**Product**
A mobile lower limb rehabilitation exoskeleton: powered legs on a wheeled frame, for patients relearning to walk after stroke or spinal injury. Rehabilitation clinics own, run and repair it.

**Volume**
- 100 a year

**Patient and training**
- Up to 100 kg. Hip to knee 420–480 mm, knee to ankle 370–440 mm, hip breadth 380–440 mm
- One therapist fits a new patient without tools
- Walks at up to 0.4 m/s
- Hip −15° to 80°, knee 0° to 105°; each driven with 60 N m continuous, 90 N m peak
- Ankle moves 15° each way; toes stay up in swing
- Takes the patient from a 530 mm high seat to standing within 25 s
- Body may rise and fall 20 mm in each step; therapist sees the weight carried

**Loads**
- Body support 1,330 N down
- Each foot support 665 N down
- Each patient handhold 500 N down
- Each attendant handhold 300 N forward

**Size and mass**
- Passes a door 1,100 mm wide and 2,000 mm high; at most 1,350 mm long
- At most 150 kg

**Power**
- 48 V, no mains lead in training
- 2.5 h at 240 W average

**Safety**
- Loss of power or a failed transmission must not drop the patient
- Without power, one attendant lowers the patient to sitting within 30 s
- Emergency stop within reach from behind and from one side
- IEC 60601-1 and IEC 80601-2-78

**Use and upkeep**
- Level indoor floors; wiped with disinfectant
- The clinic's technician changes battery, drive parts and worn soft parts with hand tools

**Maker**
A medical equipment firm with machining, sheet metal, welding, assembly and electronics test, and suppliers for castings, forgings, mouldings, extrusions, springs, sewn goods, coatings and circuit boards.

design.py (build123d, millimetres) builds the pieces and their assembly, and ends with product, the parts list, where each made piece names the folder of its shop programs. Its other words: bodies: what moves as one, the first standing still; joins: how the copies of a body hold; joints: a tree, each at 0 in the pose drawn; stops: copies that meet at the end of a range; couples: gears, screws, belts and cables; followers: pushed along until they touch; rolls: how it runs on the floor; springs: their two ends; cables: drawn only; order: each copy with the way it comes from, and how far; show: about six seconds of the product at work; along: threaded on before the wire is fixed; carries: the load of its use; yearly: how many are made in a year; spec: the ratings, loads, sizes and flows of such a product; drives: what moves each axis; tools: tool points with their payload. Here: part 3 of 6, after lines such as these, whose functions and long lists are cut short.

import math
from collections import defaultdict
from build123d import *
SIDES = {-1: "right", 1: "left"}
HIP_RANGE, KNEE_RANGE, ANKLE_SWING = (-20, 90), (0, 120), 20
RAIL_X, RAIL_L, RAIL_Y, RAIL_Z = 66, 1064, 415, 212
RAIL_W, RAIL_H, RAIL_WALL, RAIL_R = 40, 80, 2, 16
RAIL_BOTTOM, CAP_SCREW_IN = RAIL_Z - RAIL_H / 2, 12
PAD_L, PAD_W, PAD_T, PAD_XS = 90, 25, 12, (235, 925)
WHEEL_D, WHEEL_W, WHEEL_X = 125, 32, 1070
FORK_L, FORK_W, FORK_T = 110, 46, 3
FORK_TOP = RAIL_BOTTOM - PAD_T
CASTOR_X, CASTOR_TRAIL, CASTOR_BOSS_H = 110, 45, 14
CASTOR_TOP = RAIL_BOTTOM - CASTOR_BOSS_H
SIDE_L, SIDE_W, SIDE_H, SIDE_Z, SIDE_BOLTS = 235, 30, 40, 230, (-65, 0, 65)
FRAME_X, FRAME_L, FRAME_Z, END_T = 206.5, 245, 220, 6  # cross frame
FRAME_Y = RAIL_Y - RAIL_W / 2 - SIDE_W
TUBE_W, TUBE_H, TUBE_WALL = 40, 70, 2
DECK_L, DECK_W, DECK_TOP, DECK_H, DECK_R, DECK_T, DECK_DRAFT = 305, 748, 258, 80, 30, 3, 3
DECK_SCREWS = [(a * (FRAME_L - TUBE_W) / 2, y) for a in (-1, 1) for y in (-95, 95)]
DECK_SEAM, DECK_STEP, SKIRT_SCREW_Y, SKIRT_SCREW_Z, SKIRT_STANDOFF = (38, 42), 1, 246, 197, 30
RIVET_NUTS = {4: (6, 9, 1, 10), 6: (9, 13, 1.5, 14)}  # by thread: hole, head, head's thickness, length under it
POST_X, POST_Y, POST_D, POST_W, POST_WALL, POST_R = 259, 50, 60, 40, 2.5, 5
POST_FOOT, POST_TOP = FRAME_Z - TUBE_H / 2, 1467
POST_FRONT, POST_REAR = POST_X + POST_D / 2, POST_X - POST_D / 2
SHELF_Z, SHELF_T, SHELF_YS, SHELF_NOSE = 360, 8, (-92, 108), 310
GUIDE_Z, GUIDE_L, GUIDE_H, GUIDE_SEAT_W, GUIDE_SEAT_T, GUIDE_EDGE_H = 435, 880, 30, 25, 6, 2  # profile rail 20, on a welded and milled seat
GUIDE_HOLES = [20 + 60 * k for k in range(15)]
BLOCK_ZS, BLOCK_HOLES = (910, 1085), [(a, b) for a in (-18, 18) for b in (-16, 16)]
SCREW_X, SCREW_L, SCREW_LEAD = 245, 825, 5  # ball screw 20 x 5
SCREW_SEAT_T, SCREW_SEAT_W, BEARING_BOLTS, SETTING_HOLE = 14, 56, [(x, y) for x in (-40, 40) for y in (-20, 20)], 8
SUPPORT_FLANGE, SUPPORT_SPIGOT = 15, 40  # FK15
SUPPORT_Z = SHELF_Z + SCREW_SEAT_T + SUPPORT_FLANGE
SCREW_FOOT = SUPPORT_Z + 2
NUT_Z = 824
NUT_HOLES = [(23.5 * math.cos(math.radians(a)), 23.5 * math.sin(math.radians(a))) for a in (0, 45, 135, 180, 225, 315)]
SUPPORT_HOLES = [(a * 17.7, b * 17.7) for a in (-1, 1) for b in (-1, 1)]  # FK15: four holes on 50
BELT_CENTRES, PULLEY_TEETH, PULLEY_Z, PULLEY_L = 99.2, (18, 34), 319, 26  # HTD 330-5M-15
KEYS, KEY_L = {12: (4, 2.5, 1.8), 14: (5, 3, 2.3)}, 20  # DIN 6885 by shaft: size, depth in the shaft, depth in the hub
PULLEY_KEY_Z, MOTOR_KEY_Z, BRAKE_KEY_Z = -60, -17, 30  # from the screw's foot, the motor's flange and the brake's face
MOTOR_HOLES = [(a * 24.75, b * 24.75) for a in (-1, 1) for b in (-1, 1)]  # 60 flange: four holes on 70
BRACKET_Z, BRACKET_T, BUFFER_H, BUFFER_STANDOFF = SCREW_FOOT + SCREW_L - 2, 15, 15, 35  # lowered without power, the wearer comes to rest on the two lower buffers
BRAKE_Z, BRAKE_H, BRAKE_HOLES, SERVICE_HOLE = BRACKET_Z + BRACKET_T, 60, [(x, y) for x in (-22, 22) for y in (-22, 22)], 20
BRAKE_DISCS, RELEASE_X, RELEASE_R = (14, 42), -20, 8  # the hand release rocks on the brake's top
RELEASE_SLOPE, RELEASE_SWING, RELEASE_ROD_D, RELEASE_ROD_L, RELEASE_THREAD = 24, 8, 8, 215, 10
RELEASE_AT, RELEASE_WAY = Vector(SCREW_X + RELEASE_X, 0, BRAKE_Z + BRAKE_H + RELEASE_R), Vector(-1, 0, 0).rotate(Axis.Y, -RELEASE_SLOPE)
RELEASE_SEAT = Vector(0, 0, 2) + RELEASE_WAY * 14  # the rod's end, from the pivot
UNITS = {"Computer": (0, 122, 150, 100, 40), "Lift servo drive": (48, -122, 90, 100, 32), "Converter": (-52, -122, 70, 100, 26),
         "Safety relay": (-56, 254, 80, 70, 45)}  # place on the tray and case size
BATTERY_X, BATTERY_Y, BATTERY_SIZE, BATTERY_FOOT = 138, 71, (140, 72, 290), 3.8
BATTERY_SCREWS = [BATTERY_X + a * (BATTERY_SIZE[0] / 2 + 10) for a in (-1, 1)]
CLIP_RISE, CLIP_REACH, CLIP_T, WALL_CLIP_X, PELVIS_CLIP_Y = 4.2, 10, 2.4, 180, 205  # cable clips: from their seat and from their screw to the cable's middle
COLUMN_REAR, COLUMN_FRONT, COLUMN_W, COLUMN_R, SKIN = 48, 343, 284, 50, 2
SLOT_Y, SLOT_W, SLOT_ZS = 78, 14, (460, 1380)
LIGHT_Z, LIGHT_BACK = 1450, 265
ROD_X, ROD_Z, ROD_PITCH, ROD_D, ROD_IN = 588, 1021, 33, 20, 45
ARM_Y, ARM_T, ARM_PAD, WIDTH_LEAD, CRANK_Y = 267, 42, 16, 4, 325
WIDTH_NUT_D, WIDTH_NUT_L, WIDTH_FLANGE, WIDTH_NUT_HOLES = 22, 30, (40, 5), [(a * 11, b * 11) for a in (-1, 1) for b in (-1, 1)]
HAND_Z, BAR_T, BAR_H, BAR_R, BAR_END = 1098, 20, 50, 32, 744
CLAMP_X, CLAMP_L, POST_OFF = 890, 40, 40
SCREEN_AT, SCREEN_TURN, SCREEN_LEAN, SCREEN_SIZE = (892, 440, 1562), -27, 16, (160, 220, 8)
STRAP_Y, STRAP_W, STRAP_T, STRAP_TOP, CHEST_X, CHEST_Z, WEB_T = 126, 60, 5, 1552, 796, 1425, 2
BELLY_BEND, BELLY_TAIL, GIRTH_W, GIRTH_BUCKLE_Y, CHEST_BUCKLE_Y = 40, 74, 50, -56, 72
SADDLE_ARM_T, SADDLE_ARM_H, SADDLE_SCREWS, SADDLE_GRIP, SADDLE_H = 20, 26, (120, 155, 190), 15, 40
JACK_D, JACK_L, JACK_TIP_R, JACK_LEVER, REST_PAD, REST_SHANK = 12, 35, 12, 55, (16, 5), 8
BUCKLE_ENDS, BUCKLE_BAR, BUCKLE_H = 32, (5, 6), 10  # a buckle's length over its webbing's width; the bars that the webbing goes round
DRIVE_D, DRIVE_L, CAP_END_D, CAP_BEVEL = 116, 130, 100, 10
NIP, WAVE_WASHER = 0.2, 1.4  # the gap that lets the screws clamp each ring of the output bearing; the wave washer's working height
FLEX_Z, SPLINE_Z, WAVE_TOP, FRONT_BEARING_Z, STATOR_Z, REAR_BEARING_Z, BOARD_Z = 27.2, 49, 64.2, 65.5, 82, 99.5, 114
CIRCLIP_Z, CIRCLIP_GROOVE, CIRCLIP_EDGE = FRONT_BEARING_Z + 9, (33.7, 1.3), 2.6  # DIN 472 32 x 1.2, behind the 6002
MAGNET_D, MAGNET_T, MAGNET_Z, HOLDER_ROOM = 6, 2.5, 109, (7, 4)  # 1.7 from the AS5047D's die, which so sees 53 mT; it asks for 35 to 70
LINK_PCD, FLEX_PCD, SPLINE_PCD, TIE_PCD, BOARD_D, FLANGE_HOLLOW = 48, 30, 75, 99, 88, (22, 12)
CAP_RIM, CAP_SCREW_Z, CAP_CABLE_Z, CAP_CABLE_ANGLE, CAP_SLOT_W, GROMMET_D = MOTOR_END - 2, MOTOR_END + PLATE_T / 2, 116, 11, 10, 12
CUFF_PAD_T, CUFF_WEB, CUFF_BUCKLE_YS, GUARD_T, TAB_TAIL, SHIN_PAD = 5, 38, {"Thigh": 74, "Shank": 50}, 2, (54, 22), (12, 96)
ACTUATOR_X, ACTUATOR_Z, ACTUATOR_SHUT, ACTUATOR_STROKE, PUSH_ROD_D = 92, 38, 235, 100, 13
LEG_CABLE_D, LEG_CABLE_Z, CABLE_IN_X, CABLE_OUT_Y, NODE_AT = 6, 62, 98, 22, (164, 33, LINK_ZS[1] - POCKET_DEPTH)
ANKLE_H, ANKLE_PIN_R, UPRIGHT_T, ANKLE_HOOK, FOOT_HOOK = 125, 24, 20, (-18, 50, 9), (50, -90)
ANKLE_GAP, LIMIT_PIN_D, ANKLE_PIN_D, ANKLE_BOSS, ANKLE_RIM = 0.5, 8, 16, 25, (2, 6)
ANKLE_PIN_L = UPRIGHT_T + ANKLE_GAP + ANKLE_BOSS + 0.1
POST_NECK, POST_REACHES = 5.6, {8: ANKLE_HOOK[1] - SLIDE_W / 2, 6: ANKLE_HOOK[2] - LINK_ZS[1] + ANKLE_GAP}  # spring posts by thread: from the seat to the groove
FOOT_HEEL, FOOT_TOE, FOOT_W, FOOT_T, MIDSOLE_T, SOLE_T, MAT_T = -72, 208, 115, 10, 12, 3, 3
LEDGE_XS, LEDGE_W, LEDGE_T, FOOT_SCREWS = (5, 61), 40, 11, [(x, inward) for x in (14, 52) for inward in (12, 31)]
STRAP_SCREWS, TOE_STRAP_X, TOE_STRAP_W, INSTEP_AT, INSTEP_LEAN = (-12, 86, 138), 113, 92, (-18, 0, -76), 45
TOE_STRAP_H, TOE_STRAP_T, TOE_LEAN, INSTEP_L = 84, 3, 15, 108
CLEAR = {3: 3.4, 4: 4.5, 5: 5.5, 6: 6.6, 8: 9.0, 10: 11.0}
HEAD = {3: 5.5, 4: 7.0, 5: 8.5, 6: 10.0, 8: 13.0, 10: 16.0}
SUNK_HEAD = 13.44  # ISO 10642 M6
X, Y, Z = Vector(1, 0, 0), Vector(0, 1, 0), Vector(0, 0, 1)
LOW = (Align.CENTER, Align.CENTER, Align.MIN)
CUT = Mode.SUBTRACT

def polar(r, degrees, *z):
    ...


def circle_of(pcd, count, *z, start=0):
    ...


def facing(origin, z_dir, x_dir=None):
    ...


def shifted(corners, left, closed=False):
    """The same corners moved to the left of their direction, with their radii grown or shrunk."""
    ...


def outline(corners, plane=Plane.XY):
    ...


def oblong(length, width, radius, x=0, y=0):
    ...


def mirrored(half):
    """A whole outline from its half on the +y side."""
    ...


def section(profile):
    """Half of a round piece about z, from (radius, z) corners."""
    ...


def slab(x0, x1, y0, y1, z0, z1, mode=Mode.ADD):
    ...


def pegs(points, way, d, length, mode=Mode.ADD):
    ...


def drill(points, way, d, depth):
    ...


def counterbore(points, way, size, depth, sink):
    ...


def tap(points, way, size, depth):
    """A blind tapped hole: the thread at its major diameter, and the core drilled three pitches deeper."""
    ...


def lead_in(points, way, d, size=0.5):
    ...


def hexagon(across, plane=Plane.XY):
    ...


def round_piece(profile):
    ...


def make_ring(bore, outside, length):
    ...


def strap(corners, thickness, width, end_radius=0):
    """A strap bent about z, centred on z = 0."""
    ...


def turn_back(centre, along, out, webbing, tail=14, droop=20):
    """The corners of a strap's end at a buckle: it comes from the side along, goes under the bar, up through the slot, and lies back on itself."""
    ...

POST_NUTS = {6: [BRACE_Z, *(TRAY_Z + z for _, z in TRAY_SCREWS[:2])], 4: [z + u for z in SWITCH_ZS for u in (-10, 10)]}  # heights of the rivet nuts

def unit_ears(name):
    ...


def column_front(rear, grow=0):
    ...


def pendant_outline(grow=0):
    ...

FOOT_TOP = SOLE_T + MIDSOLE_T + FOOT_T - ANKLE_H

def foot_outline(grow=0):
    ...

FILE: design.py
def make_midsole():
    """Firm closed-cell EVA, as in a shoe. It is notched for the upright's ledge, and turned over for the other foot."""
    with BuildPart() as sole:
        extrude(outline(foot_outline(2)), MIDSOLE_T / 2, both=True)
        extrude(outline(oblong(LEDGE_XS[1] - LEDGE_XS[0] + 2, 2 * LEDGE_W + 2, 2, sum(LEDGE_XS) / 2, FOOT_W / 2)), MIDSOLE_T / 2, both=True, mode=CUT)
    return sole.part


def make_sole():
    with BuildPart() as sole:
        extrude(outline(foot_outline(2)), SOLE_T / 2, both=True)
        drill([(x, FOOT_W / 2 - inward, -SOLE_T / 2) for x, inward in FOOT_SCREWS], Z, 12, SOLE_T)  # ways for the ledge's screws
    return sole.part


def ankle_upright(side):
    """Local y is up. The foot plate lies on its ledge, and the arc slot limits the ankle."""
    (heel, toe), low, face = LEDGE_XS, FOOT_TOP - FOOT_T - LEDGE_T, UPRIGHT_T / 2
    with BuildPart() as upright:
        extrude(outline([(heel, low), (toe, low), (toe, -54, 14), (22, -14, 20), (16, 17, 14), (-16, 17, 14), (-22, -37, 12), (heel, -40, 5.5)]), face, both=True)
        slab(heel, toe, low, low + LEDGE_T, 0, side * (face + LEDGE_W))
        fillet(upright.edges().filter_by(Axis.Z).group_by(Axis.Y)[0], 3)
        extrude(outline(oblong(22, 36, 9, 29, -76)), face, both=True, mode=CUT)
        with BuildSketch(Plane.XY.offset(-face)):
            SlotArc(Edge.make_circle(ANKLE_PIN_R, start_angle=270 - ANKLE_SWING, end_angle=270 + ANKLE_SWING), LIMIT_PIN_D + 0.3)
        extrude(amount=UPRIGHT_T, mode=CUT)
        drill([(0, 0, -face)], Z, ANKLE_PIN_D, UPRIGHT_T)
        for way in (-1, 1):
            lead_in([(0, 0, way * face)], Z * -way, ANKLE_PIN_D)
        tap([(*FOOT_HOOK, -side * face)], Z * side, 6, 11)
        counterbore([(x, low, side * (face + inward)) for x, inward in FOOT_SCREWS], Y, 6, LEDGE_T, 4)
    return upright.part


def make_ankle_upright_right():
    return ankle_upright(-1)


def make_ankle_upright_left():
    return ankle_upright(1)


def make_ankle_pin():
    """Pressed into the upright up to its head; it runs in the slide's bush."""
    tight, running, tip = ANKLE_PIN_D / 2 + 0.03, ANKLE_PIN_D / 2 - 0.02, -ANKLE_PIN_L
    with BuildPart() as pin:
        revolve(section([(0, tip), (running - 0.5, tip), (running, tip + 0.5), (running, -UPRIGHT_T), (tight, 1 - UPRIGHT_T), (tight, 0), (10.5, 0), (10.5, 1), (9, 2.5), (0, 2.5)]), Axis.Z)
        tap([(0, 0, tip)], Z, 6, 12)
    return pin.part


def make_heel_cup():
    half, rear, height = FOOT_W / 2 + 3, FOOT_HEEL - 3, 66
    with BuildPart() as cup:
        add(strap([(2, half), (rear, half, 49), (rear, -half, 49), (2, -half)], 3, height, 5))
        drill([(STRAP_SCREWS[0], -half, (FOOT_T - height) / 2)], Y, CLEAR[4], 2 * half)
    return cup.part


TOE_FRAME = Pos(TOE_STRAP_X, 0, FOOT_TOP) * Rot(0, TOE_LEAN, 0) * facing((0, 0, 0), X, Y)  # local x across the foot, local y up the flaps


def toe_arch():
    """The outer face of the under flap, from the foot's outer edge over to its inner one."""
    half, low = FOOT_W / 2 + TOE_STRAP_T, -3 * FOOT_T
    return [(half, low), (half, TOE_STRAP_H / 2, 30), (22, TOE_STRAP_H, 30), (TOE_STRAP_T - half, TOE_STRAP_H, 41), (TOE_STRAP_T - half, low)]


def toe_flap(side, over):
    """The two flaps lap on the outer side of the foot, where they are faced with hook and loop tape."""
    arch = shifted(toe_arch(), -TOE_STRAP_T) if over else toe_arch()
    path = [arch[1][:2], *arch[2:]] if over else [*arch[:3], (-10, TOE_STRAP_H)]
    path = path if side > 0 else [(-x, y, *radius) for x, y, *radius in path[::-1]]
    level = TOE_FRAME.inverse() * Pos(0, 0, FOOT_TOP - FOOT_T)
    with BuildPart() as flap:
        add(strap(path, TOE_STRAP_T, TOE_STRAP_W, 8))
        split(bisect_by=Plane(level))
        drill([(level * Pos(x, -FOOT_W, FOOT_T / 2)).position for x in STRAP_SCREWS[1:]], X, CLEAR[4], 2 * FOOT_W)
    return flap.part


def make_toe_flap_right():
    return toe_flap(-1, True)


def make_toe_flap_left():
    return toe_flap(1, True)


def make_under_flap_right():
    return toe_flap(-1, False)


def make_under_flap_left():
    return toe_flap(1, False)


def make_instep_strap():
    """One half, from the heel cup to the buckle."""
    half = FOOT_W / 2
    return strap([(0, -half), (INSTEP_L, -half, 30), *turn_back((INSTEP_L - WEB_T, 0), -Y, X, 25, 20, 25)], WEB_T, 25)


# ======================================================================== bought parts

def make_screw(d, length):  # ISO 4762
    with BuildPart() as screw:
        revolve(section([(0, -length), (0.4 * d, -length), (d / 2, 0.1 * d - length), (d / 2, 0), (HEAD[d] / 2, 0), (HEAD[d] / 2, 0.9 * d), (HEAD[d] / 2 - 0.1 * d, d), (0, d)]), Axis.Z)
        extrude(hexagon({3: 2.5, 4: 3, 5: 4, 6: 5, 8: 6, 10: 8}[d], Plane.XY.offset(d)), -0.55 * d, mode=CUT)
    return screw.part


def make_button_screw(d, length):  # ISO 7380
    r, h = {3: 2.85, 4: 3.8, 5: 4.75, 6: 5.25, 8: 7}[d], 0.55 * d
    with BuildPart() as screw:
        revolve(section([(0, -length), (0.4 * d, -length), (d / 2, 0.1 * d - length), (d / 2, 0), (r, 0), (r, 0.15 * h), (0.85 * r, 0.6 * h), (0.45 * r, h), (0, h)]), Axis.Z)
        extrude(hexagon(0.62 * d, Plane.XY.offset(h)), -0.6 * h, mode=CUT)
    return screw.part


def make_sunk_screw(length):  # ISO 10642 M6
    with BuildPart() as screw:
        revolve(section([(0, -length), (2.4, -length), (3, 0.6 - length), (3, 3 - SUNK_HEAD / 2), (SUNK_HEAD / 2, 0), (0, 0)]), Axis.Z)
        extrude(hexagon(4), -2.5, mode=CUT)
    return screw.part


def make_set_screw(d, length):  # ISO 4026
    with BuildPart() as screw:
        revolve(section([(0, -length), (0.33 * d, -length), (d / 2, 0.17 * d - length), (d / 2, 0), (0, 0)]), Axis.Z)
        extrude(hexagon(d / 2), -0.4 * d, mode=CUT)
    return screw.part


def make_hex_bolt(d, length):  # ISO 4017
    with BuildPart() as bolt:
        extrude(hexagon(HEAD[d]), 0.64 * d)
        pegs([(0, 0, 0)], -Z, d, length)
    return bolt.part


def make_dome_nut():  # DIN 1587 M10
    with BuildPart() as nut:
        extrude(hexagon(16), 8)
        revolve(section([(0, 8), (7.6, 8), (7.6, 20, 7.4), (0, 20)]), Axis.Z)
        drill([(0, 0, 0)], Z, 10, 12)
    return nut.part


def make_pin(d, length):
    return round_piece([(0, 0), (d / 2 - 0.4, 0), (d / 2, 0.8), (d / 2, length - 0.8), (d / 2 - 0.4, length), (0, length)])


def make_saddle():
    """Wide under the sit bones and narrow between the thighs, with a raised nose. Origin on its arm's pivot; local y is up."""
    sections = ((70, 96, 0), (85, 136, 6), (110, 150, 5), (137, 116, 1), (168, 62, 0), (200, 46, 1), (235, 44, 11), (260, 34, 12))  # place, width, rise
    with BuildPart() as saddle:
        loft([outline(mirrored([(SADDLE_H + rise, width / 2, min(0.42 * width, 28)), (-1, width / 2, 8)]), Plane.YZ.offset(x)) for x, width, rise in sections])
        split(bisect_by=Plane.ZX)
        drill([(x, 0, 0) for x in SADDLE_SCREWS], Y, 6, 13)
    return saddle.part


def make_saddle_knob():
    """Origin on its crowned tip."""
    crown = JACK_TIP_R * math.tan(math.radians(12))
    with BuildPart() as knob:
        revolve(section([(0, 0), (crown, 0, JACK_TIP_R), (JACK_D / 2, (JACK_D / 2 - crown) * math.tan(math.radians(24))), (JACK_D / 2, JACK_L), (11, JACK_L), (11, JACK_L + 16),
                         (25, JACK_L + 18, 2), (25, JACK_L + 32, 3), (0, JACK_L + 32)]), Axis.Z)
        drill(circle_of(56, 7, JACK_L), Z, 15, 32)
    return knob.part


def make_rest_pad():  # DIN 6321 16 x 5
    (d, height), r = REST_PAD, REST_SHANK / 2
    return round_piece([(0, -REST_SHANK), (r - 0.4, -REST_SHANK), (r, 1 - REST_SHANK), (r, 0), (d / 2, 0), (d / 2, height), (0, height)])


def make_insert(length):  # heat-set, M4
    return round_piece([(2, 0), (2, -length), (2.5, -length), (2.5, 0)])


def make_clinch_nut():  # M4
    return round_piece([(2, -0.9), (2.7, -0.9), (2.7, 0), (3.95, 0), (3.95, 2), (2, 2)])


def make_ball_race(bore, outside, width, inner):
    split, ball = bore / 2 + 0.16 * (outside - bore) + 0.05 * (not inner), 0.6
    seat, edge = (bore / 2, 0.3) if inner else (outside / 2, -0.3)
    return round_piece([(seat, 0.3), (seat + edge, 0), (split, 0), (split, width / 2 - ball), (split + ball, width / 2), (split, width / 2 + ball), (split, width), (seat + edge, width), (seat, width - 0.3)])


def make_wave_washer():  # 27.6 x 23 x 0.3, three waves
    wave = (WAVE_WASHER - 0.3) / 2
    rims = [Edge.make_spline([polar(r, a, wave + wave * math.cos(math.radians(3 * a))) for a in range(0, 360, 10)], periodic=True) for r in (11.5, 13.8)]
    with BuildPart() as washer:
        extrude(Face.make_surface_from_curves(*rims), amount=0.3, dir=Z)
    return washer.part


def make_e_clip():  # DIN 6799 9
    with BuildPart() as clip:
        add(make_ring(9, 18.5, 1.1))
        slab(0, 10, -3.8, 3.8, 0, 1.1, CUT)
    return clip.part


def make_bore_circlip():  # DIN 472 32 x 1.2
    with BuildPart() as clip:
        Cylinder(CIRCLIP_GROOVE[0] / 2, 1.2, align=LOW)
        drill([(0.6, 0, 0)], Z, 28.5, 1.2)
        eyes = [polar(14, a, 0) for a in (-24, 24)]
        pegs(eyes, Z, 5.2, 1.2)
        drill(eyes, Z, 2.5, 1.2)
        slab(0, 20, -3.3, 3.3, 0, 1.2, CUT)
    return clip.part


def make_key(size, length):  # DIN 6885 A
    with BuildPart() as key:
        with BuildSketch():
            SlotOverall(length, size)
        extrude(amount=size)
    return key.part


def key_seat(shaft, z):
    """Where a key lies in a shaft along z: on the +x side."""
    return facing((shaft / 2 - KEYS[shaft][1], 0, z), X, Z)


def shaft_keyway(shaft, z):
    with BuildSketch(Plane(key_seat(shaft, z))) as slot:
        SlotOverall(KEY_L, KEYS[shaft][0])
    extrude(slot.sketch, KEYS[shaft][0], mode=CUT)


def hub_keyway(shaft, length):
    size, _, depth = KEYS[shaft]
    slab(0, shaft / 2 + depth, -size / 2, size / 2, 0, length, CUT)


def make_spring_pin():  # ISO 8752 3 x 10
    with BuildPart() as pin:
        add(round_piece([(0.9, 0), (1.2, 0), (1.5, 0.6), (1.5, 9.4), (1.2, 10), (0.9, 10)]))
        slab(0, 2, -0.18, 0.18, 0, 10, CUT)
    return pin.part

def make_spring_post(thread):
    """The spring's loop lies in the groove."""
    r, neck, reach = thread / 2 + 1, POST_NECK / 2, POST_REACHES[thread]
    with BuildPart() as post:
        revolve(section([(0, -9), (thread / 2, -9), (thread / 2, 0), (r, 0), (r, reach - 1.6), (neck, reach - 1.6, 1), (neck, reach + 1.6, 1), (r, reach + 1.6), (r, reach + 4, 1), (0, reach + 4)]), Axis.Z)
        extrude(hexagon(HEAD[thread]), 5)
    return post.part


def make_standoff(length, thread=5, across=10, stud=7):
    with BuildPart() as standoff:
        extrude(hexagon(across), length)
        pegs([(0, 0, 0)], -Z, thread, stud)
        drill([(0, 0, length)], -Z, thread, 14)
    return standoff.part


def make_post_knob():
    return round_piece([(0, -10), (2, -10), (3, -9), (3, 0), (8, 0), (8, 8), (12, 8), (12, 24, 2), (8, 24), (8, 22), (0, 22)])


def make_tube_plug(outside, bore):
    return round_piece([(0, -12), (bore / 2 - 0.5, -12), (bore / 2 + 0.3, -10), (bore / 2 + 0.3, 0), (outside / 2, 0), (outside / 2, 7, 6), (0, 7)])


def make_grommet(bore):
    r = GROMMET_D / 2
    return round_piece([(bore / 2, -5.5), (r - 0.5, -5.5), (r + 1, -4.4), (r + 1, -4), (r + 0.15, -4), (r + 0.15, 0), (r + 1.2, 0), (r + 1.2, 1.5, 0.8), (bore / 2, 1.5)])


def make_cap_grommet():
    """Its groove slides onto the edges of a slot in the tail cap; local x runs along the drive."""
    low, high, half = CAP_RIM - CAP_CABLE_Z, DRIVE_L - CAP_BEVEL - CAP_CABLE_Z, CAP_SLOT_W / 2 + 0.15
    with BuildPart() as grommet:
        slab(low, high, -half, half, -3, 0)
        slab(-6, high - 1, -half, half, -3.4, -3)
        slab(-6, high - 1, -half - 1.5, half + 1.5, -4.6, -3.4)
        extrude(outline(oblong(high + 1 - low, 2 * half + 2, 2, (high + 1 + low) / 2)), 1.5)
        drill([(0, 0, -4.6)], Z, LEG_CABLE_D - 0.4, 6.1)
    return grommet.part


def make_cap_rivet():  # drawn before its inner cap is set
    return round_piece([(0, -WEB_T - CUFF_PAD_T), (2, -WEB_T - CUFF_PAD_T), (2, 0), (5, 0), (5, 1.6, 1.4), (0, 1.6)])


def make_hole_plug():
    r = SERVICE_HOLE / 2
    return round_piece([(r - 2, 0), (r - 2, -5), (r - 0.5, -5), (r + 0.15, -3), (r + 0.15, 0), (r + 2, 0), (r + 2, 1.5, 1), (0, 1.5), (0, 0)])


def make_rivet_nut(size):  # drawn before its neck is folded behind the wall
    hole, head, thick, length = RIVET_NUTS[size]
    neck, thread = 0.6 * size, 1.1 * size - length
    return round_piece([(size / 2, -length), (hole / 2 - 0.4, -length), (hole / 2, 0.4 - length), (hole / 2, 0), (head / 2, 0), (head / 2, thick), (neck, thick), (neck, thread), (size / 2, thread)])


def make_cable_clip():
    """Origin under its screw; the cable runs along y."""
    with BuildPart() as clip:
        slab(-5, CLIP_REACH, -5, 5, 0, CLIP_T)
        pegs([(CLIP_REACH, -5, CLIP_RISE)], Y, 2 * CLIP_RISE, 10)
        drill([(CLIP_REACH, -5, CLIP_RISE)], Y, LEG_CABLE_D, 10)
        drill([(0, 0, 0)], Z, CLEAR[4], CLIP_T)
    return clip.part


def make_cable_saddle():
    """The cable runs along x."""
    with BuildPart() as saddle:
        extrude(outline(oblong(26, 26, 3)), 1)
        slab(-5, 5, -CLIP_RISE, CLIP_RISE, 0, 2 * CLIP_RISE)
        drill([(-5, 0, CLIP_RISE)], X, LEG_CABLE_D, 10)
    return saddle.part


def make_buffer():
    return round_piece([(0, -8), (3, -8), (3, 0), (12.5, 0), (12.5, BUFFER_H, 3), (0, BUFFER_H)])


def make_wheel_tyre():
    half, r = WHEEL_W / 2, WHEEL_D / 2
    return round_piece([(r - 13, -half), (r, -half, 10), (r, half, 10), (r - 13, half)])


def make_wheel_centre():
    half, r = WHEEL_W / 2, WHEEL_D / 2 - 13
    return round_piece([(8.1, -half - 2), (18, -half - 2), (22, -half + 5), (r - 6, -half + 5), (r - 3, -half), (r, -half), (r, half), (r - 3, half), (r - 6, half - 5), (22, half - 5), (18, half + 2),
                        (8.1, half + 2), (8.1, 5.1), (11.1, 5.1), (11.1, -5.1), (8.1, -5.1)])


def make_wheel_sleeve():
    half = FORK_W / 2 - FORK_T
    return round_piece([(5.1, -half), (8, -half), (8, -5), (11, -5), (11, 5), (8, 5), (8, half), (5.1, half)])


CASTOR_AXLE = (-CASTOR_TRAIL, 0, WHEEL_D / 2 - CASTOR_TOP)


def make_castor_stem():
    with BuildPart() as stem:
        revolve(section([(0, 13), (6, 13), (6, 0), (8, 0), (8, -40), (11, -40), (11, -48), (0, -48)]), Axis.Z)
        extrude(hexagon(24), -7)
    return stem.part


def make_castor_hood():
    x, _, z = CASTOR_AXLE
    with BuildPart() as hood:
        extrude(outline([(24, -14, 6), (22, -80, 20), (x + 20, z - 28, 16), (x - 34, z - 14, 16), (x - 50, -48, 24), (x + 4, -22, 30), (-16, -14)], Plane.XZ), 16, both=True)
        revolve(section([(0, -7.2), (25, -7.2, 7), (27, -34), (16, -60), (0, -60)]), Axis.Z)
        extrude(outline([(x - 60, -44, 2), (x - 88, -50, 2), (x - 88, -56, 2), (x - 40, -58)], Plane.XZ), 14, both=True)  # brake pedal
        for side in (-1, 1):
            drill([(x, side * 16, z)], Y * side, WHEEL_D + 3, 30)
        revolve(section([(0, 0), (8.1, 0), (8.1, -39.9), (11.1, -39.9), (11.1, -48.1), (0, -48.1)]), Axis.Z, mode=CUT)
        drill([(x, -20, z)], Y, 10.1, 40)
    return hood.part


def make_castor_centres():
    r = WHEEL_D / 2 - 11
    half = [(5, 16.3), (r, 16.3), (r, 37), (r - 4, 39.5), (0, 41)]
    return round_piece([*half, *[(a, -b) for a, b in half[::-1]]])


def make_castor_tyre():
    r = WHEEL_D / 2
    return round_piece([(r - 11, 0), (r, 0, 4), (r, 20, 7), (r - 11, 20)])


def make_profile_rail():
    with BuildPart() as rail:
        extrude(outline(mirrored([(17.5, 9), (16, 10), (13.5, 10), (11, 7.3), (7, 7.3), (4.5, 10), (0, 10)]), Plane(origin=(0, 0, 0), x_dir=Z, z_dir=X)), GUIDE_L)
        drill([(u, 0, 17.5) for u in GUIDE_HOLES], -Z, 6, 17.5)
        drill([(u, 0, 17.5) for u in GUIDE_HOLES], -Z, 9.5, 8.5)
    return rail.part


def make_rail_block():
    with BuildPart() as block:
        slab(-25.25, 25.25, -22, 22, 4.6, GUIDE_H)
        slab(-38.75, 38.75, -21.5, 21.5, 4.6, GUIDE_H - 1)
        extrude(outline(mirrored([(17.55, 9.05), (16, 10.05), (13.5, 10.05), (11, 7.35), (7, 7.35), (4.5, 10.05), (0, 10.05)]), Plane(origin=(0, 0, 0), x_dir=Z, z_dir=X)), 40, both=True, mode=CUT)
        drill([(u, v, GUIDE_H) for u, v in BLOCK_HOLES], -Z, 5, 6)
    return block.part


def make_ball_screw():
    """Its upper end carries the brake's hub, and a hexagon by which it is wound for service."""
    journal, brake = 15.01 / 2, BRAKE_Z - SCREW_FOOT  # m5 for a 6002
    with BuildPart() as screw:
        revolve(section([(0, -71), (5.5, -71), (6, -70.5), (6, -46), (7.5, -46), (7.5, 0), (10, 0), (10, SCREW_L), (journal, SCREW_L), (journal, SCREW_L + 10.5), (7, SCREW_L + 11),
                         (6, SCREW_L + 11), (6, brake + BRAKE_H), (0, brake + BRAKE_H)]), Axis.Z)
        extrude(hexagon(10, Plane.XY.offset(brake + BRAKE_H)), 12)
        shaft_keyway(12, PULLEY_KEY_Z)
        shaft_keyway(12, brake + BRAKE_KEY_Z)
    return screw.part


def make_brake_body():
    """Two brakes, one on the other, each with its own springs, coil and disc."""
    with BuildPart() as body:
        extrude(outline(oblong(SCREW_SEAT_W, SCREW_SEAT_W, 5)), BRAKE_H)
        pegs([(0, 0, 0)], -Z, 31.98, 2)
        for a in (-1, 1):
            slab(RELEASE_X - 6, RELEASE_X + 6, a * 6.2, a * 11, BRAKE_H, BRAKE_H + RELEASE_R + 6)
        drill([(RELEASE_X, -11, BRAKE_H + RELEASE_R)], Y, 5.1, 22)
        drill([(0, 0, -2)], Z, 20.4, BRAKE_H + 2)
        drill([(0, 0, z - 0.1) for z in BRAKE_DISCS], Z, 46.4, 4.2)
        counterbore([(x, y, BRAKE_H) for x, y in BRAKE_HOLES], -Z, 4, BRAKE_H, 4.5)
    return body.part


def make_brake_rotor():
    with BuildPart() as rotor:
        pegs([(0, 0, 11)], Z, 20, BRAKE_H - 22)
        pegs([(0, 0, z) for z in BRAKE_DISCS], Z, 46, 4)
        drill([(0, 0, 0)], Z, 12, BRAKE_H)
        hub_keyway(12, BRAKE_H)
    return rotor.part


def make_brake_yoke():
    """The hand release of both brakes; origin on its pivot. Their springs hold it on its heel, and its toe ends the stroke."""
    rocker = RELEASE_R * math.tan(math.radians(RELEASE_SWING / 2))
    toe, rise = polar(9, RELEASE_SWING)
    with BuildPart() as yoke:
        extrude(outline([(-13, -RELEASE_R), (rocker, -RELEASE_R, RELEASE_R), (rocker + toe, rise - RELEASE_R), (rocker + toe, 7, 5), (-5, 7, 5), (-13, 3)], Plane.XZ), 6, both=True)
        pegs([(0, -11, 0)], Y, 5, 22)
        pegs([RELEASE_SEAT - RELEASE_WAY * 5], RELEASE_WAY, 11.6, RELEASE_THREAD + 5)
        drill([RELEASE_SEAT - RELEASE_WAY * 2], RELEASE_WAY, RELEASE_ROD_D, RELEASE_THREAD + 2)
    return yoke.part


def make_ball_knob():  # DIN 319 32
    with BuildPart() as knob:
        with Locations((0, 0, 13)):
            Sphere(16)
        split(bisect_by=Plane.XY)
        drill([(0, 0, 0)], Z, RELEASE_ROD_D, RELEASE_THREAD + 2)
    return knob.part


def make_ball_nut():
    with BuildPart() as nut:
        revolve(section([(10.1, -10), (29, -10), (29, 0), (18, 0), (18, 40), (17, 41), (10.1, 41)]), Axis.Z)
        slab(-30, 30, -22, 22, -10, 41, Mode.INTERSECT)
        drill([(x, y, 0) for x, y in NUT_HOLES], -Z, 6.6, 10)
    return nut.part


def make_support_housing():  # FK15
    with BuildPart() as housing:
        extrude(outline(oblong(52, 52, 8)), SUPPORT_FLANGE)
        pegs([(0, 0, SUPPORT_FLANGE)], Z, SUPPORT_SPIGOT - 0.02, 17)  # g6
        revolve(section([(0, 0), (11.1, 0), (11.1, 4.95), (14.1, 4.95), (14.1, 27.05), (11.1, 27.05), (11.1, 32), (0, 32)]), Axis.Z, mode=CUT)
        counterbore([(x, y, 0) for x, y in SUPPORT_HOLES], Z, 5, SUPPORT_FLANGE, 5.5)
    return housing.part


def make_support_races():
    return round_piece([(7.5, SUPPORT_Z - SCREW_FOOT), (11, SUPPORT_Z - SCREW_FOOT), (11, 5), (14, 5), (14, 27), (11, 27), (11, 33), (7.5, 33)])


def make_lock_nut():
    with BuildPart() as nut:
        extrude(outline(oblong(22, 22, 6)), 10)
        drill([(0, 0, 0)], Z, 15, 10)
    return nut.part


def pulley_radius(teeth):
    return (teeth * 5 / math.pi - 1.14) / 2


def make_pulley(teeth, bore):  # HTD 5M
    r = pulley_radius(teeth)
    with BuildPart() as pulley:
        revolve(section([(bore / 2, 0), (13, 0), (13, 8), (r + 2, 8), (r + 2, 9), (r, 9), (r, 25), (r + 2, 25), (r + 2, PULLEY_L), (bore / 2, PULLEY_L)]), Axis.Z)
        drill(circle_of(2 * r - 1.2, teeth, 9), Z, 3.1, 16)
        hub_keyway(bore, PULLEY_L)
        drill([(0, 0, 4)], X, 4, 14)
    return pulley.part


def make_belt():
    small, large = (pulley_radius(teeth) for teeth in PULLEY_TEETH)
    lean = math.degrees(math.asin((large - small) / BELT_CENTRES))

    def loop(grow):
        a, b = Vector(polar(large + grow, 90 + lean)), Vector(polar(small + grow, 90 + lean)) - X * BELT_CENTRES
        flip = lambda p: Vector(p.X, -p.Y)
        return Face(Wire([Edge.make_line(a, b), Edge.make_three_point_arc(b, (-BELT_CENTRES - small - grow, 0), flip(b)), Edge.make_line(flip(b), flip(a)), Edge.make_three_point_arc(flip(a), (large + grow, 0), a)]))
    with BuildPart() as belt:
        extrude(loop(1.8), 15, dir=Z)
        extrude(loop(0), 15, dir=Z, mode=CUT)
    return belt.part


def make_servo_case():
    with BuildPart() as case:
        extrude(outline(oblong(60, 60, 5)), 10)
        extrude(outline(oblong(60, 60, 14)), 128)
        pegs([(0, 0, 128)], Z, 56, 24)
        pegs([(0, 0, 0)], -Z, 50, 3)
        slab(-42, -30, -12, 12, 96, 122)
        revolve(section([(0, -3), (7.05, -3), (7.05, 13.95), (15.1, 13.95), (15.1, 80.05), (0, 80.05)]), Axis.Z, mode=CUT)
        drill([(x, y, 0) for x, y in MOTOR_HOLES], Z, 5, 10)
    return case.part


def make_servo_rotor():
    with BuildPart() as rotor:
        revolve(section([(0, -30), (6.5, -30), (7, -29.5), (7, 14), (15, 14), (15, 80), (0, 80)]), Axis.Z)
        shaft_keyway(14, MOTOR_KEY_Z)
    return rotor.part


def make_case(name):
    """An electronic unit with two ears, its sockets across its face."""
    y, z, width, height, depth = UNITS[name]
    ears = [(u - y, v - z, 0) for u, v in unit_ears(name)]
    with BuildPart() as case:
        extrude(outline(oblong(width, height, 3)), depth)
        extrude(outline(oblong(width, height + 24, 3)), 2)
        for k in range(int(width // 10) - 1):
            slab(10 * k + 8 - width / 2, 10 * k + 12 - width / 2, -height / 2, height / 2, depth - 5, depth, CUT)
        slab(6 - width / 2, width / 2 - 6, -8, 8, depth - 5, depth + 4)  # sockets
        drill(ears, Z, CLEAR[4], 2)
    return case.part


def make_footed_box(length, width, height, ear, size, foot=3):
    with BuildPart() as box:
        extrude(outline(oblong(length, width, 5)), height)
        extrude(outline(oblong(length + 2 * ear + 2 * size + 2, width / 2, 4)), foot)
        drill([(a * (length / 2 + ear), 0, 0) for a in (-1, 1)], Z, CLEAR[size], foot)
    return box.part


def make_battery():
    """Its forked front foot slides under a washer, so that one screw at the rear frees it."""
    case, fork = make_footed_box(*BATTERY_SIZE, 10, 6, BATTERY_FOOT), BATTERY_SCREWS[1] - BATTERY_X
    with BuildPart() as battery:
        add(case)
        slab(fork - 5.5, fork + 10, -5.2, 5.2, 0, BATTERY_FOOT, CUT)
    return battery.part


def make_limit_switch():
    with BuildPart() as switch:
        extrude(outline(oblong(30, 40, 2)), 12)
        drill([(u, 0, 0) for u in (-10, 10)], Z, CLEAR[4], 12)
    return switch.part


def make_panel_part(hole, bezel, rise, depth):
    """A button or socket without its nut, through a panel whose face is z = 0."""
    with BuildPart() as part:
        revolve(section([(0, -depth), (hole / 2, -depth), (hole / 2, 0), (bezel / 2, 0), (bezel / 2 - 1, 2), (hole / 2 - 2, 2), (hole / 2 - 2, rise, 0.8), (0, rise)]), Axis.Z)
    return part.part


def make_panel_nut(hole):
    with BuildPart() as nut:
        extrude(hexagon(hole + 4), 3)
        drill([(0, 0, 0)], Z, hole, 3)
    return nut.part


def make_stop_button():
    return round_piece([(0, -47), (11, -47), (11, 0), (14.75, 0), (14.75, 11), (9, 11), (9, 20), (20, 22), (20, 36, 7), (0, 39)])


def make_light_strip():
    return strap(column_front(LIGHT_BACK, 2.5), 2.5, 11, 5)


def make_pendant():
    """Origin at its neck, under the head that it hangs by."""
    with BuildPart() as pendant:
        extrude(outline(pendant_outline(2.5)), 20)
        fillet(pendant.faces().sort_by(Axis.Z)[-1].edges(), 5)
        loft([outline(pendant_outline(grow), Plane.XY.offset(z)) for z, grow in ((0, 0), (-90, 0), (-128, -2), (-142, -6))], ruled=True)
        pegs([(0, 0, -142)], -Z, 8, 22)
        pegs([(u, -11, z) for u in (-7, 7) for z in (-40, -62, -84)], -Y, 11, 1.3)
    return pendant.part


def make_pendant_plug():
    return round_piece([(0, 0), (6, 0), (6, -5), (7.5, -5), (7.5, 5), (6.5, 6), (6.5, 14), (4, 20), (0, 20)])


def make_socket_cap():
    return round_piece([(0, 0), (6, 0), (6, -5), (7.5, -5), (7.5, 3, 1.5), (0, 3)])


def make_tablet(width, height, thickness):
    with BuildPart() as tablet:
        extrude(outline(oblong(width, height, 9)), thickness)
        fillet(tablet.faces().sort_by(Axis.Z)[0].edges(), 3)
        extrude(outline(oblong(width - 16, height - 16, 3), Plane.XY.offset(thickness)), -0.3, mode=CUT)
        extrude(outline(oblong(16, 14, 4, 20 - width / 2, height / 2 - 18)), -1)  # camera
    return tablet.part


SCREEN = Location(SCREEN_AT) * Rot(0, 0, SCREEN_TURN) * Rot(90 - SCREEN_LEAN, 0, 0)  # z out of the glass
POST_AT = Vector(CLAMP_X, RAIL_Y + POST_OFF + 4, HAND_Z)


def make_cradle():
    half = SCREEN_SIZE[0] / 2 - 0.02
    with BuildPart() as cradle:
        extrude(outline(oblong(2 * half + 6, 36, 2)), -4)
        for a in (-1, 1):
            slab(a * half, a * (half + 3), -16, 16, 0, SCREEN_SIZE[2] + 1)
    return cradle.part


def make_tablet_arm():
    """Post, three links with friction knuckles and a sprung cradle; origin on the post, level with the handlebar."""
    head = (SCREEN * Pos(45, 0, -34)).position - POST_AT
    knees = [Vector(0, 0, 55), Vector(12, -4, 238), Vector(76, -14, 208), head]
    with BuildPart() as arm:
        pegs([(0, 0, -135)], Z, 26, 170)
        pegs([(0, 0, 30)], Z, 18, 25)
        for a, b in zip(knees, knees[1:]):
            pegs([a], b - a, 21, (b - a).length)
        pegs([p - Y * 16 for p in knees], Y, 30, 32)
        out = Plane(SCREEN).z_dir
        pegs([head], out, 14, 30)
        pegs([head + out * 28], out, 56, 6)
        add(Pos(-POST_AT) * SCREEN * make_cradle())
    return arm.part


def make_slot_trim():
    """Edge trim round a slot of the column; local x is the height. It leaves a gap of under 12 mm."""
    length = SLOT_ZS[1] - SLOT_ZS[0]
    with BuildPart() as trim:
        for grow, depth, mode in ((2.5, 0.8, Mode.ADD), (0, -SKIN, Mode.ADD), (-1.2, 2 * SKIN, CUT)):
            with BuildSketch(Plane.XY.offset(-SKIN * (mode == CUT))):
                SlotOverall(length + 2 * grow, SLOT_W + 2 * grow)
            extrude(amount=depth, mode=mode)
    return trim.part


def make_link_node():
    with BuildPart() as node:
        extrude(outline(oblong(62, 17, 5)), 22)
        pegs([(x, 0, 22) for x in NODE_PLUGS], Z, 9, 5)
    return node.part


NODE_PLUGS = (-24, -12, 0, 12, 24)


def make_guide_rod():
    with BuildPart() as rod:
        add(make_pin(ROD_D, ARM_Y + ARM_T / 2 - ROD_IN))
        drill([(0, 0, 0)], Z, 6, 16)
    return rod.part


def make_width_screw():
    with BuildPart() as screw:
        revolve(section([(0, -CRANK_Y), (7, -CRANK_Y), (8, 1 - CRANK_Y), (8, CRANK_Y), (5, CRANK_Y), (5, CRANK_Y + 13), (0, CRANK_Y + 13)]), Axis.Z)
        slab(4, 6, -5, 5, CRANK_Y + 1, CRANK_Y + 13, CUT)
    return screw.part


def make_width_nut():
    """Origin under its flange."""
    with BuildPart() as nut:
        pegs([(0, 0, 0)], Z, *WIDTH_FLANGE)
        pegs([(0, 0, 0)], -Z, WIDTH_NUT_D, WIDTH_NUT_L)
        drill([(0, 0, -WIDTH_NUT_L)], Z, 16.1, WIDTH_NUT_L + WIDTH_FLANGE[1])
        drill([(u, v, 0) for u, v in WIDTH_NUT_HOLES], Z, CLEAR[4], WIDTH_FLANGE[1])
    return nut.part


def make_collar():
    with BuildPart() as collar:
        add(make_ring(16, 28, 12))
        drill([(0, 0, 6)], X, 6, 14)
    return collar.part


def make_crank():
    with BuildPart() as crank:
        revolve(section([(5, 0), (10, 0), (10, 9), (27, 9, 2), (27, 16, 3), (0, 16), (0, 13.5), (5, 13.5)]), Axis.Z)
        pegs([(-19, 0, 16)], Z, 9, 5)
        with Locations((-19, 0, 20)):
            add(round_piece([(0, 0), (5.5, 0), (7.5, 34, 4), (0, 34)]))
        drill([(0, 0, 4.5)], X, 4, 10)
    return crank.part


def make_plunger_body():
    with BuildPart() as body:
        extrude(hexagon(17), 9)
        pegs([(0, 0, 0)], -Z, 12, 15)
        pegs([(0, 0, 9)], Z, 12, 8)
        revolve(section([(0, -15), (3.05, -15), (3.05, -6), (4.55, -6), (4.55, 5), (3.05, 5), (3.05, 17), (0, 17)]), Axis.Z, mode=CUT)
    return body.part


def make_plunger_pin():
    return round_piece([(0, -22), (2.4, -22), (3, -21), (3, -6), (4.5, -6), (4.5, -3), (3, -3), (3, 17), (8.5, 17), (8.5, 34), (10.5, 36), (10.5, 41, 2), (0, 41)])


def make_buckle(webbing):
    """Both halves, shut; each has a slot and a bar for its strap."""
    length, width, (bar, high) = webbing + BUCKLE_ENDS, webbing + 7, BUCKLE_BAR
    with BuildPart() as buckle:
        extrude(outline(oblong(length, width, 2.5)), BUCKLE_H)
        chamfer(buckle.faces().sort_by(Axis.Z)[-1].edges(), 1)
        drill([(0, a * (width / 2 + 5), 0) for a in (-1, 1)], Z, 18, BUCKLE_H)
        for a in (-1, 1):
            slab(a * (length / 2 - bar - 4), a * length, -webbing / 2 - 0.5, webbing / 2 + 0.5, 0, BUCKLE_H, CUT)
            extrude(outline(oblong(bar, high, 2, a * (length - bar) / 2, WEB_T + high / 2), Plane.XZ), webbing / 2 + 0.6, both=True)
        slab(10, 10.8, -width, width, BUCKLE_H - 3, BUCKLE_H, CUT)
    return buckle.part


def make_girth_keeper():
    with BuildPart() as keeper:
        extrude(outline(oblong(38, GIRTH_W + 8, 6)), 6)
        fillet(keeper.faces().sort_by(Axis.Z)[-1].edges(), 2)
        slab(-20, 20, -GIRTH_W / 2 - 0.5, GIRTH_W / 2 + 0.5, 0, WEB_T, CUT)
    return keeper.part


def make_roller_outer():  # crossed roller bearing 60 x 90 x 13
    return round_piece([(37.35, 0), (44.4, 0), (45, 0.6), (45, 12.4), (44.4, 13), (37.35, 13), (37.35, 10), (40.85, 6.5), (37.35, 3)])


def make_roller_inner():
    return round_piece([(30, 0.6), (30.6, 0), (36.85, 0), (36.85, 3), (37.2, 3), (40.7, 6.5), (37.2, 10), (36.85, 10), (36.85, 13), (30.6, 13), (30, 12.4)])


def make_shaft_seal():  # 60 x 80 x 8
    return round_piece([(40, 0), (40, 8), (38.5, 8), (38.5, 1.5), (33, 1.5), (32.5, 6.5), (30, 5.5), (31.2, 0)])


def make_circular_spline():  # strain wave set 25
    with BuildPart() as spline:
        revolve(section([(31.8, 0), (41.7, 0), (42.5, 0.8), (42.5, 9.2), (41.7, 10), (31.8, 10)]), Axis.Z)
        drill(circle_of(SPLINE_PCD, 12, 0), Z, 4.5, 10)
    return spline.part


def make_flexspline():
    low = FLEX_Z - SPLINE_Z
    with BuildPart() as cup:
        revolve(section([(10, low), (20, low), (20, low + 0.4), (28.5, low + 0.4), (31.1, low + 3), (31.1, -0.8), (31.5, 0), (31.5, 10), (30.4, 10), (30.4, low + 3.4), (28.1, low + 1.1), (20, low + 1.1),
                         (20, low + 5.3), (10, low + 5.3)]), Axis.Z)
        drill(circle_of(FLEX_PCD, 8, low), Z, CLEAR[6], 6)
    return cup.part


def make_flex_washer():
    with BuildPart() as washer:
        extrude(Face(Wire.make_circle(20.5)), 2)
        drill([(0, 0, 0)], Z, 18, 2)
        drill(circle_of(FLEX_PCD, 8, 0), Z, CLEAR[6], 2)
    return washer.part


def make_wave_generator():
    top = WAVE_TOP - SPLINE_Z
    with BuildPart() as plug:
        revolve(section([(5.5, 0), (30.2, 0), (30.2, 9.7), (27.8, 9.7), (27.8, 5), (24.2, 5), (24.2, 9.7), (12.55, 9.7), (12.55, top), (5.5, top)]), Axis.Z)
        pegs(circle_of(52, 23, 5), Z, 3.4, 2.2)
        slab(-2, 2, 0, 7.3, 0, top, CUT)
    return plug.part


def make_stator():  # frameless motor 85 x 13
    with BuildPart() as stator:
        revolve(section([(31.5, 0), (42.5, 0), (42.5, 13), (31.5, 13)]), Axis.Z)
        drill(circle_of(63, 18, 0), Z, 2.4, 13)
        drill(circle_of(73, 18, 0), Z, 7, 13)
    return stator.part


def make_windings():
    with BuildPart() as windings:
        for z, way in ((0, -1), (13, 1)):
            revolve(section([(32.8, z), (40.3, z), (40.3, z + way * 5.5, 2), (32.8, z + way * 5.5, 2)]), Axis.Z)
        pegs(circle_of(73, 18, 0), Z, 7, 13)
        revolve(section([(33.5, 18.5), (38.5, 18.5), (38.5, 19.7), (33.5, 19.7)]), Axis.Z, 150)  # Hall sensor board
    return windings.part


def make_motor_rotor():
    with BuildPart() as rotor:
        revolve(section([(25.5, -2), (30.9, -2), (30.9, 15), (25.5, 15)]), Axis.Z)
        with PolarLocations(30.9, 20):
            Box(5, 0.5, 40, mode=CUT)
    return rotor.part


def make_encoder_magnet():
    with BuildPart() as magnet:
        Cylinder(MAGNET_D / 2, MAGNET_T, align=LOW)
    return magnet.part


def make_actuator_case():
    with BuildPart() as case:
        extrude(outline([(-8, -8, 7), (12, -8), (12, 8), (-8, 8, 7)]), 6, both=True)
        extrude(outline(oblong(28, 55, 13, 0, 13.5), Plane.YZ.offset(12)), 26)
        pegs([(38, 0, 0)], X, 26, 174)
        pegs([(38, 0, 27.5)], X, 25, 62)
        drill([(0, 0, -6)], Z, 6.2, 12)
        drill([(92, 0, 0)], X, 18, ACTUATOR_STROKE + 12)
        drill([(92, 0, 0)], X, PUSH_ROD_D + 0.1, 130)
    return case.part


def make_actuator_rod():
    """Origin at its pin hole."""
    with BuildPart() as rod:
        pegs([(6, 0, 0)], -X, PUSH_ROD_D, ACTUATOR_SHUT - 92)
        pegs([(92 - ACTUATOR_SHUT, 0, 0)], X, 17.9, 12)
        drill([(0, 0, -7)], Z, 5.1, 14)
    return rod.part


def make_torque_gauge():
    with BuildPart() as gauge:
        extrude(outline(oblong(12, 8, 2)), 1.5)
    return gauge.part


def make_sole_sensor():
    with BuildPart() as mat:
        extrude(outline(foot_outline(-4)), MAT_T)
    return mat.part


# ======================================================================== places, bodies and order of assembly

PLACES, BODIES, JOINS, JOINTS, STOPS, COUPLES, DRIVES, SPRINGS, CABLES = defaultdict(list), defaultdict(list, frame=[]), [], [], [], [], [], [], []
HERE, LOCKED = Location(), ", thread lock"


def xyz(v):
    return [round(c, 4) + 0.0 for c in Vector(v)]


def spot(frame, *point):
    return (frame * Pos(*point)).position


def turned(frame, way):
    return spot(frame, Vector(way)) - frame.position


def join(kind, first, *others):
    JOINS.extend([first, other, kind] for other in others)


def joint(name, kind, on, moves, at, axis, **more):
    JOINTS.append({"name": name, "type": kind, "on": on, "moves": moves, "at": xyz(at), "axis": xyz(axis), **more})


def stop(name, at, first, second):
    STOPS.append({"joint": name, "at": at, "between": [first, second]})


class Bench:
    """One subassembly: it notes each copy's place and body, and the steps that put it together."""

    def __init__(self, name, body, frame=HERE):
        self.name, self.body, self.frame, self.steps = name, body, frame, []

    def on(self, body, frame=None):
        self.body, self.frame = body, frame or self.frame
        return self

    def copy(self, piece, place, body=None):
        PLACES[piece].append(self.frame * place)
        BODIES[body or self.body].append(name := f"{piece}-{len(PLACES[piece])}")
        return name

    def step(self, names, way, travel):
        if isinstance(way, list):
            self.steps.append({"put": names, "path": [xyz(turned(self.frame, move)) for move in way]})
        else:
            self.steps.append({"put": names, **({"from": xyz(turned(self.frame, way)), "travel": travel} if way is not None else {})})
        return names

    def put(self, piece, place=HERE, way=None, travel=40):
        return self.step([self.copy(piece, place)], way, travel)[0]

    def many(self, piece, places, way, travel=40):
        return self.step([self.copy(piece, place) for place in places], way, travel)

    def thread(self, piece, place=HERE):
        """A strap that is led through slots and buckles."""
        self.steps.append({"put": [name := self.copy(piece, place)], "in_place": "threaded"})
        return name

    def unit(self, parts, way=None, travel=40):
        """The parts of one bought unit: piece, place, body."""
        return self.step([self.copy(*part) for part in parts], way, travel)

    def screws(self, piece, seats, head, lock=True):
        """Screws on plastics, in settings and in the back panel go in without thread lock."""
        return self.many(piece + LOCKED * lock, [facing(seat, head) for seat in seats], head, int(piece.rpartition("x")[2]) + 8)

    def washers(self, piece, seats, out):
        return self.many(piece, [facing(seat, out) for seat in seats], out, 12)

    def rivet_nuts(self, tube, size, seats, out):
        join("crimp", tube, *self.many(f"Rivet nut M{size}", [facing(seat, out) for seat in seats], out, 20))  # set with a mandrel

    def fit(self, other, way=None, travel=60):
        self.steps.append({"group": other.name, "steps": other.steps})
        self.step(["@" + other.name], way, travel)


def panel_part(bench, piece, nut, at, out, skin=SKIN):
    name = bench.put(piece, facing(at, out), out, 60)
    bench.put(nut, facing(Vector(at) - out * skin, -out), -out, 50)
    return name


ALONG_X, ALONG_Y = facing((0, 0, 0), X, Y), facing((0, 0, 0), -Y, X)  # pieces drawn with their y upward
robot = Bench("robot", "frame")

# ---- Chassis: one weldment, MIG welded; its rail seats are then milled in one plane, and it is powder coated
CROSS_XS = [FRAME_X + a * (FRAME_L - TUBE_W) / 2 for a in (-1, 1)]
cross = [robot.put("Cross tube", Pos(CROSS_XS[1], FRAME_Y - END_T, FRAME_Z) * ALONG_Y)]
posts = robot.many("Post", [Pos(POST_X, side * POST_Y, POST_FOOT) for side in SIDES], -X)
ties = robot.many("Tie tube", [Pos(CROSS_XS[0] + TUBE_W / 2, side * POST_Y, FRAME_Z) * ALONG_X for side in SIDES], -X)
cross.append(robot.put("Cross tube", Pos(CROSS_XS[0], FRAME_Y - END_T, FRAME_Z) * ALONG_Y, -X))
for side, post, tie in zip(SIDES, posts, ties):
    join("weld", post, cross[0], tie)
    join("weld", tie, cross[1])
    join("weld", robot.put("End plate", Pos(FRAME_X, side * (FRAME_Y - END_T / 2) + END_T / 2, FRAME_Z) * ALONG_Y, Y * side), *cross)
shelf = robot.put("Shelf", Pos(0, 0, SHELF_Z), -X, 100)
join("weld", shelf, *posts)
join("weld", robot.put("Top shelf", Pos(SCREW_X, 0, BRACKET_Z), -X, 100), *posts)
join("weld", robot.put("Head plate", Pos(0, 0, POST_TOP), Z), *posts)
for side, post in zip(SIDES, posts):
    join("weld", post, robot.put("Rail seat", Pos(POST_FRONT, side * POST_Y, GUIDE_Z), X))
for side, post in zip(SIDES, posts):
    robot.rivet_nuts(post, 6, [(POST_REAR, side * POST_Y, z) for z in POST_NUTS[6]], -X)
robot.rivet_nuts(posts[0], 4, [(POST_REAR, -POST_Y, z) for z in POST_NUTS[4]], -X)
for x, tube in zip(CROSS_XS, cross[::-1]):
    robot.rivet_nuts(tube, 4, [(x, y, FRAME_Z + TUBE_H / 2) for _, y in DECK_SCREWS[:2]], Z)
SKIRT_SEATS = [Vector(FRAME_X + FRAME_L / 2, side * SKIRT_SCREW_Y, SKIRT_SCREW_Z) for side in SIDES]
robot.rivet_nuts(cross[0], 4, SKIRT_SEATS, X)

# ---- Rails, wheels and castors
WHEELS = []

for side, hand in SIDES.items():
    leg = Bench(f"{hand} rail", "frame", Pos(0, side * RAIL_Y, 0))
    start, run = (RAIL_X, X) if side < 0 else (RAIL_X + RAIL_L, -X)
    inward = Y * -side
    rail = leg.put("Base rail", facing((start, 0, RAIL_Z), run, inward))
    block = leg.put("Side block", facing(Vector(FRAME_X, 0, SIDE_Z) + inward * ((RAIL_W + SIDE_W) / 2) - run * (SIDE_L / 2), run, inward), inward)
    pads = leg.many("Rail pad", [Pos(x - PAD_L / 2, 0, RAIL_BOTTOM - PAD_T / 2) * ALONG_X for x in PAD_XS], -Z)
    mount = leg.put("Fork block", Pos(WHEEL_X - FORK_L / 2, 0, RAIL_BOTTOM - PAD_T / 2) * ALONG_X, -Z)
    join("weld", rail, block, mount, leg.put("Castor boss", Pos(CASTOR_X, 0, CASTOR_TOP), -Z), *pads)
    join("weld", mount, *(leg.put("Fork cheek", Pos(WHEEL_X, 0, FORK_TOP) * Rot(0, 0, turn), -Z) for turn in (0, 180)))
    for x, out in ((RAIL_X, -X), (RAIL_X + RAIL_L, X)):
        cap = Bench(f"{hand} cap at {x}", "frame", leg.frame * facing((x, 0, RAIL_Z), out, inward))
        join("press", cap.put("Rail cap"), cap.put("Short insert M4", facing((RAIL_W / 2 - RAIL_WALL - 0.2, 0, -CAP_SCREW_IN), X), X, 10))  # melted in
        leg.fit(cap, out, 30)
        leg.screws("Button screw M4x8", [Vector(x, 0, RAIL_Z) - out * CAP_SCREW_IN + inward * (RAIL_W / 2)], inward, lock=False)
    axle, wheel = facing((WHEEL_X, 0, WHEEL_D / 2), Y), f"{hand} front wheel"
    tyre = leg.unit([("Wheel tyre", axle, wheel), ("Wheel centre", axle, wheel), ("Wheel sleeve", axle)], -Z, 100)[0]
    leg.screws("Axle bolt M10x55", [axle.position - inward * (FORK_W / 2)], -inward)
    leg.put("Dome nut", facing(axle.position + inward * (FORK_W / 2), inward), inward, 15)
    joint(wheel, "hinge", "frame", wheel, spot(leg.frame, axle.position), Y)
    WHEELS.append([wheel, tyre])
    swivel, castor, wheel = Pos(CASTOR_X, 0, CASTOR_TOP), f"{hand} castor", f"{hand} rear wheel"
    hub = spot(swivel, *CASTOR_AXLE)
    parts = leg.unit([("Castor stem", swivel), ("Castor hood", swivel, castor), ("Castor centres", facing(hub, Y), wheel), *[("Castor tyre", facing(hub + Y * (a * 16.5), Y * a), wheel) for a in (-1, 1)]], -Z, 20)
    joint(castor, "hinge", "frame", castor, spot(leg.frame, swivel.position), Z)
    joint(wheel, "hinge", castor, wheel, spot(leg.frame, hub), Y)
    WHEELS.append([wheel, *parts[3:]])
    robot.fit(leg, Y * side)
    robot.screws("Screw M10x20", [(FRAME_X + u, side * (FRAME_Y - END_T), SIDE_Z) for u in SIDE_BOLTS], inward)

# ---- Deck
robot.many("Skirt standoff", [facing(seat + X * RIVET_NUTS[4][2], X) for seat in SKIRT_SEATS], X, 15)
robot.put("Deck", Pos(FRAME_X, 0, DECK_TOP), [Z * 84, X * 330])
robot.washers("Spacer 4", [(FRAME_X + x, y, DECK_TOP - 2) for x, y in DECK_SCREWS], Z)
robot.put("Belt guard", Pos(0, 0, DECK_TOP), -X, 110)
robot.screws("Button screw M4x16", [(FRAME_X + x, y, DECK_TOP + SKIN) for x, y in DECK_SCREWS], Z, lock=False)
SKIRT_FACE = FRAME_X + DECK_L / 2 + DECK_STEP + (DECK_TOP - SKIRT_SCREW_Z + 3.8) * math.tan(math.radians(DECK_DRAFT))
robot.screws("Button screw M4x10", [(SKIRT_FACE, seat.Y, seat.Z) for seat in SKIRT_SEATS], X, lock=False)

# ---- Lift
robot.on("frame", Pos(SCREW_X, 0, 0))
robot.put("Support seat", Pos(0, 0, SHELF_Z), [Z * 10, -X * 140])
robot.washers("Washer M6", [(x, y, SHELF_Z + SCREW_SEAT_T) for x, y in BEARING_BOLTS], Z)
robot.screws("Screw M6x25", [(x, y, SHELF_Z + SCREW_SEAT_T + 1.6) for x, y in BEARING_BOLTS], Z)
lift = Bench("lift screw", "lift nut", robot.frame)
ball_screw, ball_nut = lift.unit([("Ball screw", Pos(0, 0, SCREW_FOOT), "lift screw"), ("Ball nut", Pos(0, 0, NUT_Z))])
